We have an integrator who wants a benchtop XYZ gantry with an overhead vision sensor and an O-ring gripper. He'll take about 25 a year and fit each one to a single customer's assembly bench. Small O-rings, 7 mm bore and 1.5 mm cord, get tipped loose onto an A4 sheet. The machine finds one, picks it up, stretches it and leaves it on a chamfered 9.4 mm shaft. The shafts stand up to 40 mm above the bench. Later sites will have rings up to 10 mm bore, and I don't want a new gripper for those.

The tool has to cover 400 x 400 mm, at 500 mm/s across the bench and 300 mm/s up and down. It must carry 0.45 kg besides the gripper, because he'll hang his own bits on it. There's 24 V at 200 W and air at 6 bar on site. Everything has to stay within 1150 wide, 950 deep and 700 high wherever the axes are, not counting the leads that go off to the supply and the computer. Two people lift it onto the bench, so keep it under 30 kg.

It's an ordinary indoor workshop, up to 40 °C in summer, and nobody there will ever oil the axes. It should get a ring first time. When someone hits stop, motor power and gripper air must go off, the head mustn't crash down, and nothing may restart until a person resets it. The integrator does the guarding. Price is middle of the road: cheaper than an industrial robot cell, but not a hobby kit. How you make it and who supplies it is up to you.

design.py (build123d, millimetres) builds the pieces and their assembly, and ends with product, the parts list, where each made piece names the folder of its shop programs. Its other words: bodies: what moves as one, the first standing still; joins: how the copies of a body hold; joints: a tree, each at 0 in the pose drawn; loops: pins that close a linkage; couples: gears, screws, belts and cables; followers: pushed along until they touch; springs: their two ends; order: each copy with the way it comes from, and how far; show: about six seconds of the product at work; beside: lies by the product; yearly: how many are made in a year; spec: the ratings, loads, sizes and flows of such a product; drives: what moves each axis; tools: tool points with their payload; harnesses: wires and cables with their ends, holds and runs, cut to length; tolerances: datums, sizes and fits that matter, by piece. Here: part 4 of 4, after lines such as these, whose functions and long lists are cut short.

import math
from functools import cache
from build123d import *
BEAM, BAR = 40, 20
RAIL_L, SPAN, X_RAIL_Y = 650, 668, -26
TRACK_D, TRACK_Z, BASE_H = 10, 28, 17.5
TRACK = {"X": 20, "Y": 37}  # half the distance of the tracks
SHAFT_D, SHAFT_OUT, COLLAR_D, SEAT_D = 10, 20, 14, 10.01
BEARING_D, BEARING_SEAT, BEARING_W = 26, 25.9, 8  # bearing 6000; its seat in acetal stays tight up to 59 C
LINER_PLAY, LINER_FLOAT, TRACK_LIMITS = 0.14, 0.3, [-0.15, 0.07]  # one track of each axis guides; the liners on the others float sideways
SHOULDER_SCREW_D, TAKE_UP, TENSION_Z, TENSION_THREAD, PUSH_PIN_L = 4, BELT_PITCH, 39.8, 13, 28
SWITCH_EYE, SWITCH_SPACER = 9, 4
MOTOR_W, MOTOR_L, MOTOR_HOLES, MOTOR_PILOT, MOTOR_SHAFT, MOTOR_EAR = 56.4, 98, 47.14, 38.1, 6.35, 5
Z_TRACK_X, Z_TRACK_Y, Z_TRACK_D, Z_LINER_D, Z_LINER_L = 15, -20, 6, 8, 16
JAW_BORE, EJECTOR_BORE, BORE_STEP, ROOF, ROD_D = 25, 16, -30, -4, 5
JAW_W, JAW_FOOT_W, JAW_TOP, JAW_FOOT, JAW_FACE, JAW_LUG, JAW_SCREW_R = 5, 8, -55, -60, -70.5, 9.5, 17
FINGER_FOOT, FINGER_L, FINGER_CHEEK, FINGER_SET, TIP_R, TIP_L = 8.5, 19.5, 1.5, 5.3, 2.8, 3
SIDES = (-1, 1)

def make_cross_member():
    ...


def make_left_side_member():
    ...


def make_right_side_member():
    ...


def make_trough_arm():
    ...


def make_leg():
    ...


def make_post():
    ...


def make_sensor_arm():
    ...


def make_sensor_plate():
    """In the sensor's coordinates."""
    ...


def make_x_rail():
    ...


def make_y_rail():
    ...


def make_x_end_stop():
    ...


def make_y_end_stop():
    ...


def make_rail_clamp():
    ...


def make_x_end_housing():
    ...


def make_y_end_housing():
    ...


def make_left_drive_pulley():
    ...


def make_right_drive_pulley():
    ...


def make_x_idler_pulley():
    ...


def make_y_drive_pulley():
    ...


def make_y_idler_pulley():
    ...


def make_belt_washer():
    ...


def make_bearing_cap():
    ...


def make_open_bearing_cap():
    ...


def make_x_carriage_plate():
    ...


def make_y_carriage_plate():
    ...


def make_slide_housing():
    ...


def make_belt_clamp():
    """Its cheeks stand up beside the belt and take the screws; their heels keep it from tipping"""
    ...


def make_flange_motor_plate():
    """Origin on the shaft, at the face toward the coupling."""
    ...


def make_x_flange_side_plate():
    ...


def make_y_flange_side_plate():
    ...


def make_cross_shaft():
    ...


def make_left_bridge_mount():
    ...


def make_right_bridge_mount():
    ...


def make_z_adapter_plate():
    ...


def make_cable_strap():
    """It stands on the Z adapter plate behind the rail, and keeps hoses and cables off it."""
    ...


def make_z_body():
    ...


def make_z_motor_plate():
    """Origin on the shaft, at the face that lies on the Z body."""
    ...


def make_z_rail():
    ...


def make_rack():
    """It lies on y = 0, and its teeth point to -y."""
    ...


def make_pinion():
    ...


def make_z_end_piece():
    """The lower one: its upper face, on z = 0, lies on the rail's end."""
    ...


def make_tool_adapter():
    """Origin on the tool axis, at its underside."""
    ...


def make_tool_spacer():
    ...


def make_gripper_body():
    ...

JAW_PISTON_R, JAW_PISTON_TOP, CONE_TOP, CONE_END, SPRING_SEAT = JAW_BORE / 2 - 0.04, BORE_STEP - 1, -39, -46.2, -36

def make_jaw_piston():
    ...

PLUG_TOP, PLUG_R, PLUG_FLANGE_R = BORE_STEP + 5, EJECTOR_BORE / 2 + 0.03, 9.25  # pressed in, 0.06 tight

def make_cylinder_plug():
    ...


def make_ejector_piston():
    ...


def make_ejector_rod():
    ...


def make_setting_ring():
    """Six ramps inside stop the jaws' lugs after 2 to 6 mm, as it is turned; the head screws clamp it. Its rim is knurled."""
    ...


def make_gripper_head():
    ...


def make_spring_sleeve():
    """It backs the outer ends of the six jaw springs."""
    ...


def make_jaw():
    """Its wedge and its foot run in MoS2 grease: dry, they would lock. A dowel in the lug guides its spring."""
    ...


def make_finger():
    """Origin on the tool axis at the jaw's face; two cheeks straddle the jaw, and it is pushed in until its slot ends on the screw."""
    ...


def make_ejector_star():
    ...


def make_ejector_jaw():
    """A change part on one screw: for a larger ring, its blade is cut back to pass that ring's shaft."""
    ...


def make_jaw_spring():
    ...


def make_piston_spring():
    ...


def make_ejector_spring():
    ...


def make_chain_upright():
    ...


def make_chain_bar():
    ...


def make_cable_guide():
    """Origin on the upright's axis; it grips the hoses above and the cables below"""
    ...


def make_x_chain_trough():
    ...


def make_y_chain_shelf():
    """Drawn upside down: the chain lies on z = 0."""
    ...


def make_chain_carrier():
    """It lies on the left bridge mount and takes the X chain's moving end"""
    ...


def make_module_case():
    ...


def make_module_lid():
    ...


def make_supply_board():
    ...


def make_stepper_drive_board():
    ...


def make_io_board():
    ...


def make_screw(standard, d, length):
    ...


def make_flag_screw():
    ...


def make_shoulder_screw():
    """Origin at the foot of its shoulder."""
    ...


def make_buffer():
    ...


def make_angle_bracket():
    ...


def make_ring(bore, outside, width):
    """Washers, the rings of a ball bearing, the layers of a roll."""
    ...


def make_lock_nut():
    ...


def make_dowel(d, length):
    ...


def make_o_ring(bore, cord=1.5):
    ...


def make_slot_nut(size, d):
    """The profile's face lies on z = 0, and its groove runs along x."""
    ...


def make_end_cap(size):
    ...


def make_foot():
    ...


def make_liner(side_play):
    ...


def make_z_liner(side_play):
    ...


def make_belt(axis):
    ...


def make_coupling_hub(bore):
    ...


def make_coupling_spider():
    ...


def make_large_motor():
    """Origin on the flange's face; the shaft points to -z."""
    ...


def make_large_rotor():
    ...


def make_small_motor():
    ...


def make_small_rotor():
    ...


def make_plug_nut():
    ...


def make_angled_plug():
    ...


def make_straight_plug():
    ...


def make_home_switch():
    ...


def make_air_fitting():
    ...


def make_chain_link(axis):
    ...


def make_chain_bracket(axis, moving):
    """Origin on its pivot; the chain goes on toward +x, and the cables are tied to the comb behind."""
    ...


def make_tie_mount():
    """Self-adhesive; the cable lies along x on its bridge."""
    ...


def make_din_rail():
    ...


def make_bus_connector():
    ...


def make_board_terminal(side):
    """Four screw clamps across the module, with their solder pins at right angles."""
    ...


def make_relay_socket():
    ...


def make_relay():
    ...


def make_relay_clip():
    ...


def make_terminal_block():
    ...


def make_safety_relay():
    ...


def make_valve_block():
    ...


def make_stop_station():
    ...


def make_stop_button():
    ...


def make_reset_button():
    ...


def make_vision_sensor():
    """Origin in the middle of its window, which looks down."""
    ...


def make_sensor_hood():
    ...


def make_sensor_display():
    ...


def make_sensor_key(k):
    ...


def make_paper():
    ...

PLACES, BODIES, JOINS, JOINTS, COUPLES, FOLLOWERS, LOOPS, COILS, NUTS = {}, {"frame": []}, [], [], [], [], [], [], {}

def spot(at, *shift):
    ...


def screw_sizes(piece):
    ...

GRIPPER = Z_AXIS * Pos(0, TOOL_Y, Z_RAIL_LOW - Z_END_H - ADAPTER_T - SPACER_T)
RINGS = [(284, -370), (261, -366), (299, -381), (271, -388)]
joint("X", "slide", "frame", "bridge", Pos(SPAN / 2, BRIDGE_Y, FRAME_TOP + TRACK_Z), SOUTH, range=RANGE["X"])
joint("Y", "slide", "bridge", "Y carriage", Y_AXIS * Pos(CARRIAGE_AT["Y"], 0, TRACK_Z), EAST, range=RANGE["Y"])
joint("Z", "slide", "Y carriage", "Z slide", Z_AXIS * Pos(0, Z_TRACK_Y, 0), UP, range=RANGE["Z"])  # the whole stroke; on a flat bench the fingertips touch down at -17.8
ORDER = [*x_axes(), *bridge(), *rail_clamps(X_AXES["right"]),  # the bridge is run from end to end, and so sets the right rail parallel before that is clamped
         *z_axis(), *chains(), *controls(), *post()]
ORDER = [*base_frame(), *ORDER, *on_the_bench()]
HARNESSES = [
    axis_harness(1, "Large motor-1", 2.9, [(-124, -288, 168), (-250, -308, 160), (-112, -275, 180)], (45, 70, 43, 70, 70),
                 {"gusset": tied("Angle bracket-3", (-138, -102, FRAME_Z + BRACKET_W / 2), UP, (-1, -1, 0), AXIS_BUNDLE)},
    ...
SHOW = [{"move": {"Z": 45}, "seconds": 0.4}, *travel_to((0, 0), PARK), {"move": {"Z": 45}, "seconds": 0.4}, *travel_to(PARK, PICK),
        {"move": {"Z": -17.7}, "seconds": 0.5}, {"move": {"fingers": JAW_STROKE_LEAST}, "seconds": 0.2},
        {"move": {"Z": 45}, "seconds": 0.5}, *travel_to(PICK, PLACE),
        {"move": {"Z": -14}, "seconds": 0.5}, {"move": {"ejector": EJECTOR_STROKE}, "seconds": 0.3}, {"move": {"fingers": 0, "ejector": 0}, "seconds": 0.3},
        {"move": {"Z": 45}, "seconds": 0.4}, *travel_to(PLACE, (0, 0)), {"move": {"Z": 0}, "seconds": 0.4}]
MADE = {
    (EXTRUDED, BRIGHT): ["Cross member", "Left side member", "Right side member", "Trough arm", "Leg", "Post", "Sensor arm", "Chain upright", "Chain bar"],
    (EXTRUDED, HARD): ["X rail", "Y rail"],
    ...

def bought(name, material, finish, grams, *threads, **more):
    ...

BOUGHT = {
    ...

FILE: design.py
    "Tape roll core": bought("roll of insulating tape", "PVC", "grey plastic", 4, prop=True),
}


def copies(piece, shape=None):
    shape = shape or make_screw(*screw_sizes(piece))
    return [at * shape for at in PLACES[piece]]


if __name__ == "__main__":
    assembly = Compound(children=[
        *copies("Cross member", make_cross_member()),  # Cross member
        *copies("Left side member", make_left_side_member()),  # Left side member
        *copies("Right side member", make_right_side_member()),  # Right side member
        *copies("Trough arm", make_trough_arm()),  # Trough arm
        *copies("Leg", make_leg()),  # Leg
        *copies("Post", make_post()),  # Post
        *copies("Sensor arm", make_sensor_arm()),  # Sensor arm
        *copies("Chain upright", make_chain_upright()),  # Chain upright
        *copies("Chain bar", make_chain_bar()),  # Chain bar
        *copies("X rail", make_x_rail()),  # X rail
        *copies("Y rail", make_y_rail()),  # Y rail
        *copies("Z rail", make_z_rail()),  # Z rail
        *copies("Rail clamp", make_rail_clamp()),  # Rail clamp
        *copies("X end stop", make_x_end_stop()),  # X end stop
        *copies("Y end stop", make_y_end_stop()),  # Y end stop
        *copies("X carriage plate", make_x_carriage_plate()),  # X carriage plate
        *copies("Y carriage plate", make_y_carriage_plate()),  # Y carriage plate
        *copies("Slide housing", make_slide_housing()),  # Slide housing
        *copies("Belt clamp", make_belt_clamp()),  # Belt clamp
        *copies("Flange motor plate", make_flange_motor_plate()),  # Flange motor plate
        *copies("X flange side plate", make_x_flange_side_plate()),  # X flange side plate
        *copies("Y flange side plate", make_y_flange_side_plate()),  # Y flange side plate
        *copies("Z adapter plate", make_z_adapter_plate()),  # Z adapter plate
        *copies("Tool spacer", make_tool_spacer()),  # Tool spacer
        *copies("Setting ring", make_setting_ring()),  # Setting ring
        *copies("Finger", make_finger()),  # Finger
        *copies("Ejector star", make_ejector_star()),  # Ejector star
        *copies("Ejector jaw", make_ejector_jaw()),  # Ejector jaw
        *copies("Left bridge mount", make_left_bridge_mount()),  # Left bridge mount
        *copies("Right bridge mount", make_right_bridge_mount()),  # Right bridge mount
        *copies("Z body", make_z_body()),  # Z body
        *copies("Z motor plate", make_z_motor_plate()),  # Z motor plate
        *copies("Z end piece", make_z_end_piece()),  # Z end piece
        *copies("Tool adapter", make_tool_adapter()),  # Tool adapter
        *copies("Sensor plate", make_sensor_plate()),  # Sensor plate
        *copies("Gripper body", make_gripper_body()),  # Gripper body
        *copies("Gripper head", make_gripper_head()),  # Gripper head
        *copies("Spring sleeve", make_spring_sleeve()),  # Spring sleeve
        *copies("X end housing", make_x_end_housing()),  # X end housing
        *copies("Y end housing", make_y_end_housing()),  # Y end housing
        *copies("Bearing cap", make_bearing_cap()),  # Bearing cap
        *copies("Open bearing cap", make_open_bearing_cap()),  # Open bearing cap
        *copies("Belt washer", make_belt_washer()),  # Belt washer
        *copies("Rack", make_rack()),  # Rack
        *copies("Left drive pulley", make_left_drive_pulley()),  # Left drive pulley
        *copies("Right drive pulley", make_right_drive_pulley()),  # Right drive pulley
        *copies("X idler pulley", make_x_idler_pulley()),  # X idler pulley
        *copies("Y drive pulley", make_y_drive_pulley()),  # Y drive pulley
        *copies("Y idler pulley", make_y_idler_pulley()),  # Y idler pulley
        *copies("Cross shaft", make_cross_shaft()),  # Cross shaft
        *copies("Pinion", make_pinion()),  # Pinion

        *copies("Ejector rod", make_ejector_rod()),  # Ejector rod
        *copies("Jaw", make_jaw()),  # Jaw
        *copies("Jaw piston", make_jaw_piston()),  # Jaw piston
        *copies("Ejector piston", make_ejector_piston()),  # Ejector piston
        *copies("Cylinder plug", make_cylinder_plug()),  # Cylinder plug
        *copies("Jaw spring", make_jaw_spring()),  # Jaw spring
        *copies("Piston spring", make_piston_spring()),  # Piston spring
        *copies("Ejector spring", make_ejector_spring()),  # Ejector spring
        *copies("X chain trough", make_x_chain_trough()),  # X chain trough
        *copies("Y chain shelf", make_y_chain_shelf()),  # Y chain shelf
        *copies("Cable strap", make_cable_strap()),  # Cable strap
        *copies("Chain carrier", make_chain_carrier()),  # Chain carrier
        *copies("Module case", make_module_case()),  # Module case
        *copies("Module lid", make_module_lid()),  # Module lid
        *copies("Cable guide", make_cable_guide()),  # Cable guide
        *copies("Supply board", make_supply_board()),  # Supply board
        *copies("Stepper drive board", make_stepper_drive_board()),  # Stepper drive board
        *copies("IO board", make_io_board()),  # IO board
        *copies("Set screw with thread lock M4x6"),  # Set screw with thread lock M4x6
        *copies("Cap screw with thread lock M5x10"),  # Cap screw with thread lock M5x10
        *copies("Cap screw with thread lock M3x16"),  # Cap screw with thread lock M3x16
        *copies("Button screw with thread lock M4x6"),  # Button screw with thread lock M4x6
        *copies("Cap screw with thread lock M4x50"),  # Cap screw with thread lock M4x50
        *copies("Cap screw M3x16"),  # Cap screw M3x16
        *copies("Cap screw M4x12"),  # Cap screw M4x12
        *copies("Countersunk screw M4x25"),  # Countersunk screw M4x25
        *copies("Countersunk screw M4x20"),  # Countersunk screw M4x20
        *copies("Cap screw M5x16"),  # Cap screw M5x16
        *copies("Cap screw M6x40"),  # Cap screw M6x40
        *copies("Cap screw M5x20"),  # Cap screw M5x20
        *copies("Cap screw with thread lock M4x12"),  # Cap screw with thread lock M4x12
        *copies("Cap screw M3x20"),  # Cap screw M3x20
        *copies("Button screw with thread lock M5x8"),  # Button screw with thread lock M5x8
        *copies("Cap screw M3x25"),  # Cap screw M3x25
        *copies("Countersunk screw with thread lock M3x8"),  # Countersunk screw with thread lock M3x8
        *copies("Cap screw M3x8"),  # Cap screw M3x8
        *copies("Cap screw M6x20"),  # Cap screw M6x20
        *copies("Countersunk screw M3x14"),  # Countersunk screw M3x14
        *copies("Cap screw M4x20"),  # Cap screw M4x20
        *copies("Countersunk screw with thread lock M3x6"),  # Countersunk screw with thread lock M3x6
        *copies("Set screw with thread lock M3x3"),  # Set screw with thread lock M3x3
        *copies("Countersunk screw M4x12"),  # Countersunk screw M4x12
        *copies("Cap screw M6x12"),  # Cap screw M6x12
        *copies("Countersunk screw M4x16"),  # Countersunk screw M4x16
        *copies("Countersunk screw with thread lock M4x10"),  # Countersunk screw with thread lock M4x10
        *copies("Countersunk screw with thread lock M4x8"),  # Countersunk screw with thread lock M4x8
        *copies("Cap screw M8x45"),  # Cap screw M8x45
        *copies("Button screw M5x12"),  # Button screw M5x12
        *copies("Cap screw M5x25"),  # Cap screw M5x25
        *copies("Tapping screw 2.9x13"),  # Tapping screw 2.9x13
        *copies("Hexagon bolt M8x20"),  # Hexagon bolt M8x20
        *copies("Cap screw M4x45"),  # Cap screw M4x45
        *copies("Flag screw", make_flag_screw()),  # Flag screw
        *copies("Shoulder screw with thread lock", make_shoulder_screw()),  # Shoulder screw with thread lock
        *copies("Buffer", make_buffer()),  # Buffer
        *copies("Angle bracket", make_angle_bracket()),  # Angle bracket
        *copies("Washer M8", make_ring(8.4, 16, 1.6)),  # Washer M8
        *copies("Lock nut M4", make_lock_nut()),  # Lock nut M4
        *copies("Switch spacer", make_ring(3.2, 6, SWITCH_SPACER)),  # Switch spacer
        *copies("Dowel 5x20", make_dowel(5, 20)),  # Dowel 5x20
        *copies("Dowel 2.5x6", make_dowel(2.5, 6)),  # Dowel 2.5x6
        *copies("Dowel 2.5x10", make_dowel(2.5, 10)),  # Dowel 2.5x10
        *copies("Dowel 2.5x16", make_dowel(2.5, 16)),  # Dowel 2.5x16
        *copies("Dowel 3x28", make_dowel(3, PUSH_PIN_L)),  # Dowel 3x28
        *copies("Bearing inner ring", make_ring(SHAFT_D, 15.1, BEARING_W)),  # Bearing inner ring
        *copies("Bearing outer ring", make_ring(15.2, BEARING_D, BEARING_W)),  # Bearing outer ring
        *copies("O-ring 5", make_o_ring(5)),  # O-ring 5
        *copies("O-ring 13", make_o_ring(13)),  # O-ring 13
        *copies("O-ring 22", make_o_ring(22)),  # O-ring 22
        *copies("Slot nut 8 M8", make_slot_nut(BEAM, 8)),  # Slot nut 8 M8
        *copies("Slot nut 8 M5", make_slot_nut(BEAM, 5)),  # Slot nut 8 M5
        *copies("Slot nut 8 M4", make_slot_nut(BEAM, 4)),  # Slot nut 8 M4
        *copies("Slot nut 5 M5", make_slot_nut(BAR, 5)),  # Slot nut 5 M5
        *copies("Slot nut 5 M4", make_slot_nut(BAR, 4)),  # Slot nut 5 M4
        *copies("End cap 40", make_end_cap(BEAM)),  # End cap 40
        *copies("End cap 20", make_end_cap(BAR)),  # End cap 20
        *copies("Foot", make_foot()),  # Foot
        *copies("Slide liner", make_liner(0)),  # Slide liner
        *copies("Floating slide liner", make_liner(LINER_FLOAT)),  # Floating slide liner
        *copies("Z liner", make_z_liner(0)),  # Z liner
        *copies("Floating Z liner", make_z_liner(LINER_FLOAT)),  # Floating Z liner
        *copies("X belt", make_belt("X")),  # X belt
        *copies("Y belt", make_belt("Y")),  # Y belt
        *copies("Coupling hub 10", make_coupling_hub(SHAFT_D)),  # Coupling hub 10
        *copies("Coupling hub 6.35", make_coupling_hub(MOTOR_SHAFT)),  # Coupling hub 6.35
        *copies("Coupling spider", make_coupling_spider()),  # Coupling spider
        *copies("Large motor", make_large_motor()),  # Large motor
        *copies("Large motor rotor", make_large_rotor()),  # Large motor rotor
        *copies("Small motor", make_small_motor()),  # Small motor
        *copies("Small motor rotor", make_small_rotor()),  # Small motor rotor
        *copies("Plug nut", make_plug_nut()),  # Plug nut
        *copies("Angled plug", make_angled_plug()),  # Angled plug
        *copies("Straight plug", make_straight_plug()),  # Straight plug
        *copies("Home switch", make_home_switch()),  # Home switch
        *copies("Air fitting", make_air_fitting()),  # Air fitting
        *copies("X chain link", make_chain_link("X")),  # X chain link
        *copies("X chain fixed end", make_chain_bracket("X", False)),  # X chain fixed end
        *copies("X chain moving end", make_chain_bracket("X", True)),  # X chain moving end
        *copies("Y chain link", make_chain_link("Y")),  # Y chain link
        *copies("Y chain fixed end", make_chain_bracket("Y", False)),  # Y chain fixed end
        *copies("Y chain moving end", make_chain_bracket("Y", True)),  # Y chain moving end
        *copies("Tie mount", make_tie_mount()),  # Tie mount
        *copies("DIN rail", make_din_rail()),  # DIN rail
        *copies("Bus connector", make_bus_connector()),  # Bus connector
        *copies("Left board terminal", make_board_terminal(-1)),  # Left board terminal
        *copies("Right board terminal", make_board_terminal(1)),  # Right board terminal
        *copies("Relay socket", make_relay_socket()),  # Relay socket
        *copies("Relay", make_relay()),  # Relay
        *copies("Relay clip", make_relay_clip()),  # Relay clip
        *copies("Terminal block", make_terminal_block()),  # Terminal block
        *copies("Earth terminal", make_terminal_block()),  # Earth terminal
        *copies("Safety relay", make_safety_relay()),  # Safety relay
        *copies("Valve block", make_valve_block()),  # Valve block
        *copies("Stop station", make_stop_station()),  # Stop station
        *copies("Stop button", make_stop_button()),  # Stop button
        *copies("Reset button", make_reset_button()),  # Reset button
        *copies("Vision sensor", make_vision_sensor()),  # Vision sensor
        *copies("Vision sensor hood", make_sensor_hood()),  # Vision sensor hood
        *copies("Vision sensor display", make_sensor_display()),  # Vision sensor display
        *copies("Vision sensor set key", make_sensor_key(0)),  # Vision sensor set key
        *copies("Vision sensor mode key", make_sensor_key(1)),  # Vision sensor mode key
        *copies("Paper", make_paper()),  # Paper
        *copies("Work ring", make_o_ring(7)),  # Work ring
        *copies("Tape roll", make_ring(50, 58, 25)),  # Tape roll
        *copies("Tape roll core", make_ring(43, 50, 25)),  # Tape roll core
    ])

product = {
    "name": "Benchtop XYZ gantry robot with vision sensor and O-ring gripper",
    "yearly": 25,
    "pieces": {**{piece: {"folder": piece.lower().replace(" ", "_"), "material": material, "finish": finish} for (material, finish), pieces in MADE.items() for piece in pieces}, **BOUGHT},
    "bodies": BODIES,
    "joins": JOINS,
    "joints": JOINTS,
    "loops": LOOPS,
    "couples": COUPLES,
    "followers": FOLLOWERS,
    "springs": COILS,
    "drives": [{"joint": "X", "by": ["Large motor-1", "Large motor rotor-1"], "rated": 99, "peak": 114, "speed": 500},  # 1.1 N m at speed on 24 V; 1.27 at the drive's 4 A
               {"joint": "Y", "by": ["Large motor-2", "Large motor rotor-2"], "rated": 99, "peak": 114, "speed": 500},
               {"joint": "Z", "by": ["Small motor-1", "Small motor rotor-1"], "rated": 35, "peak": 60, "speed": 300},
               {"joint": "fingers", "by": ["Gripper body-1", "Jaw piston-1"], "rated": 295, "peak": 390, "speed": 120},  # on the piston, at 6 and 8 bar; 12 to 15 N reach each fingertip
               {"joint": "ejector", "by": ["Gripper body-1", "Ejector piston-1"], "rated": 120, "peak": 160, "speed": 100}],  # about 60 N after spring and seals
    "tools": [{"on": "Gripper head-1", "at": spot(GRIPPER, 0, 0, JAW_FACE - FINGER_L), "payload_kg": 0.45}],
    "harnesses": HARNESSES,
    "tolerances": {"Gripper body": {"features": [{"at": [0, EJECTOR_BORE / 2, PLUG_TOP], "size": "H7", "ra": 0.4}, {"at": [0, JAW_BORE / 2, SPRING_SEAT], "size": "H8", "ra": 0.4}]},
                   "Cylinder plug": {"features": [{"at": [0, PLUG_R, BORE_STEP + 1], "size": "js7"}]},
                   # The rails are ordered as precision sections, and their tracks are gauged after anodising
                   "Z rail": {"features": [{"at": [side * (Z_TRACK_X + Z_TRACK_D / 2), Z_TRACK_Y, 0], "size": TRACK_LIMITS} for side in SIDES]},
                   **{f"{axis} rail": {"features": [{"at": [RAIL_L / 2, side * TRACK[axis], TRACK_Z + TRACK_D / 2], "size": TRACK_LIMITS} for side in SIDES]} for axis in "XY"}},
    "order": ORDER,
    "show": SHOW,
    "beside": ["Paper-1", "Tape roll-1", "Tape roll core-1", *[f"Work ring-{k + 1}" for k in range(len(RINGS))]],
    "spec": {"grams": 24000,
             "volts": 24, "watts": 200, "mates": [["Flange motor plate-1", "NEMA 23"], ["Z motor plate-1", "NEMA 17"]], "loads": [{"in": "Gripper body-1", "bar": 8}]},
}
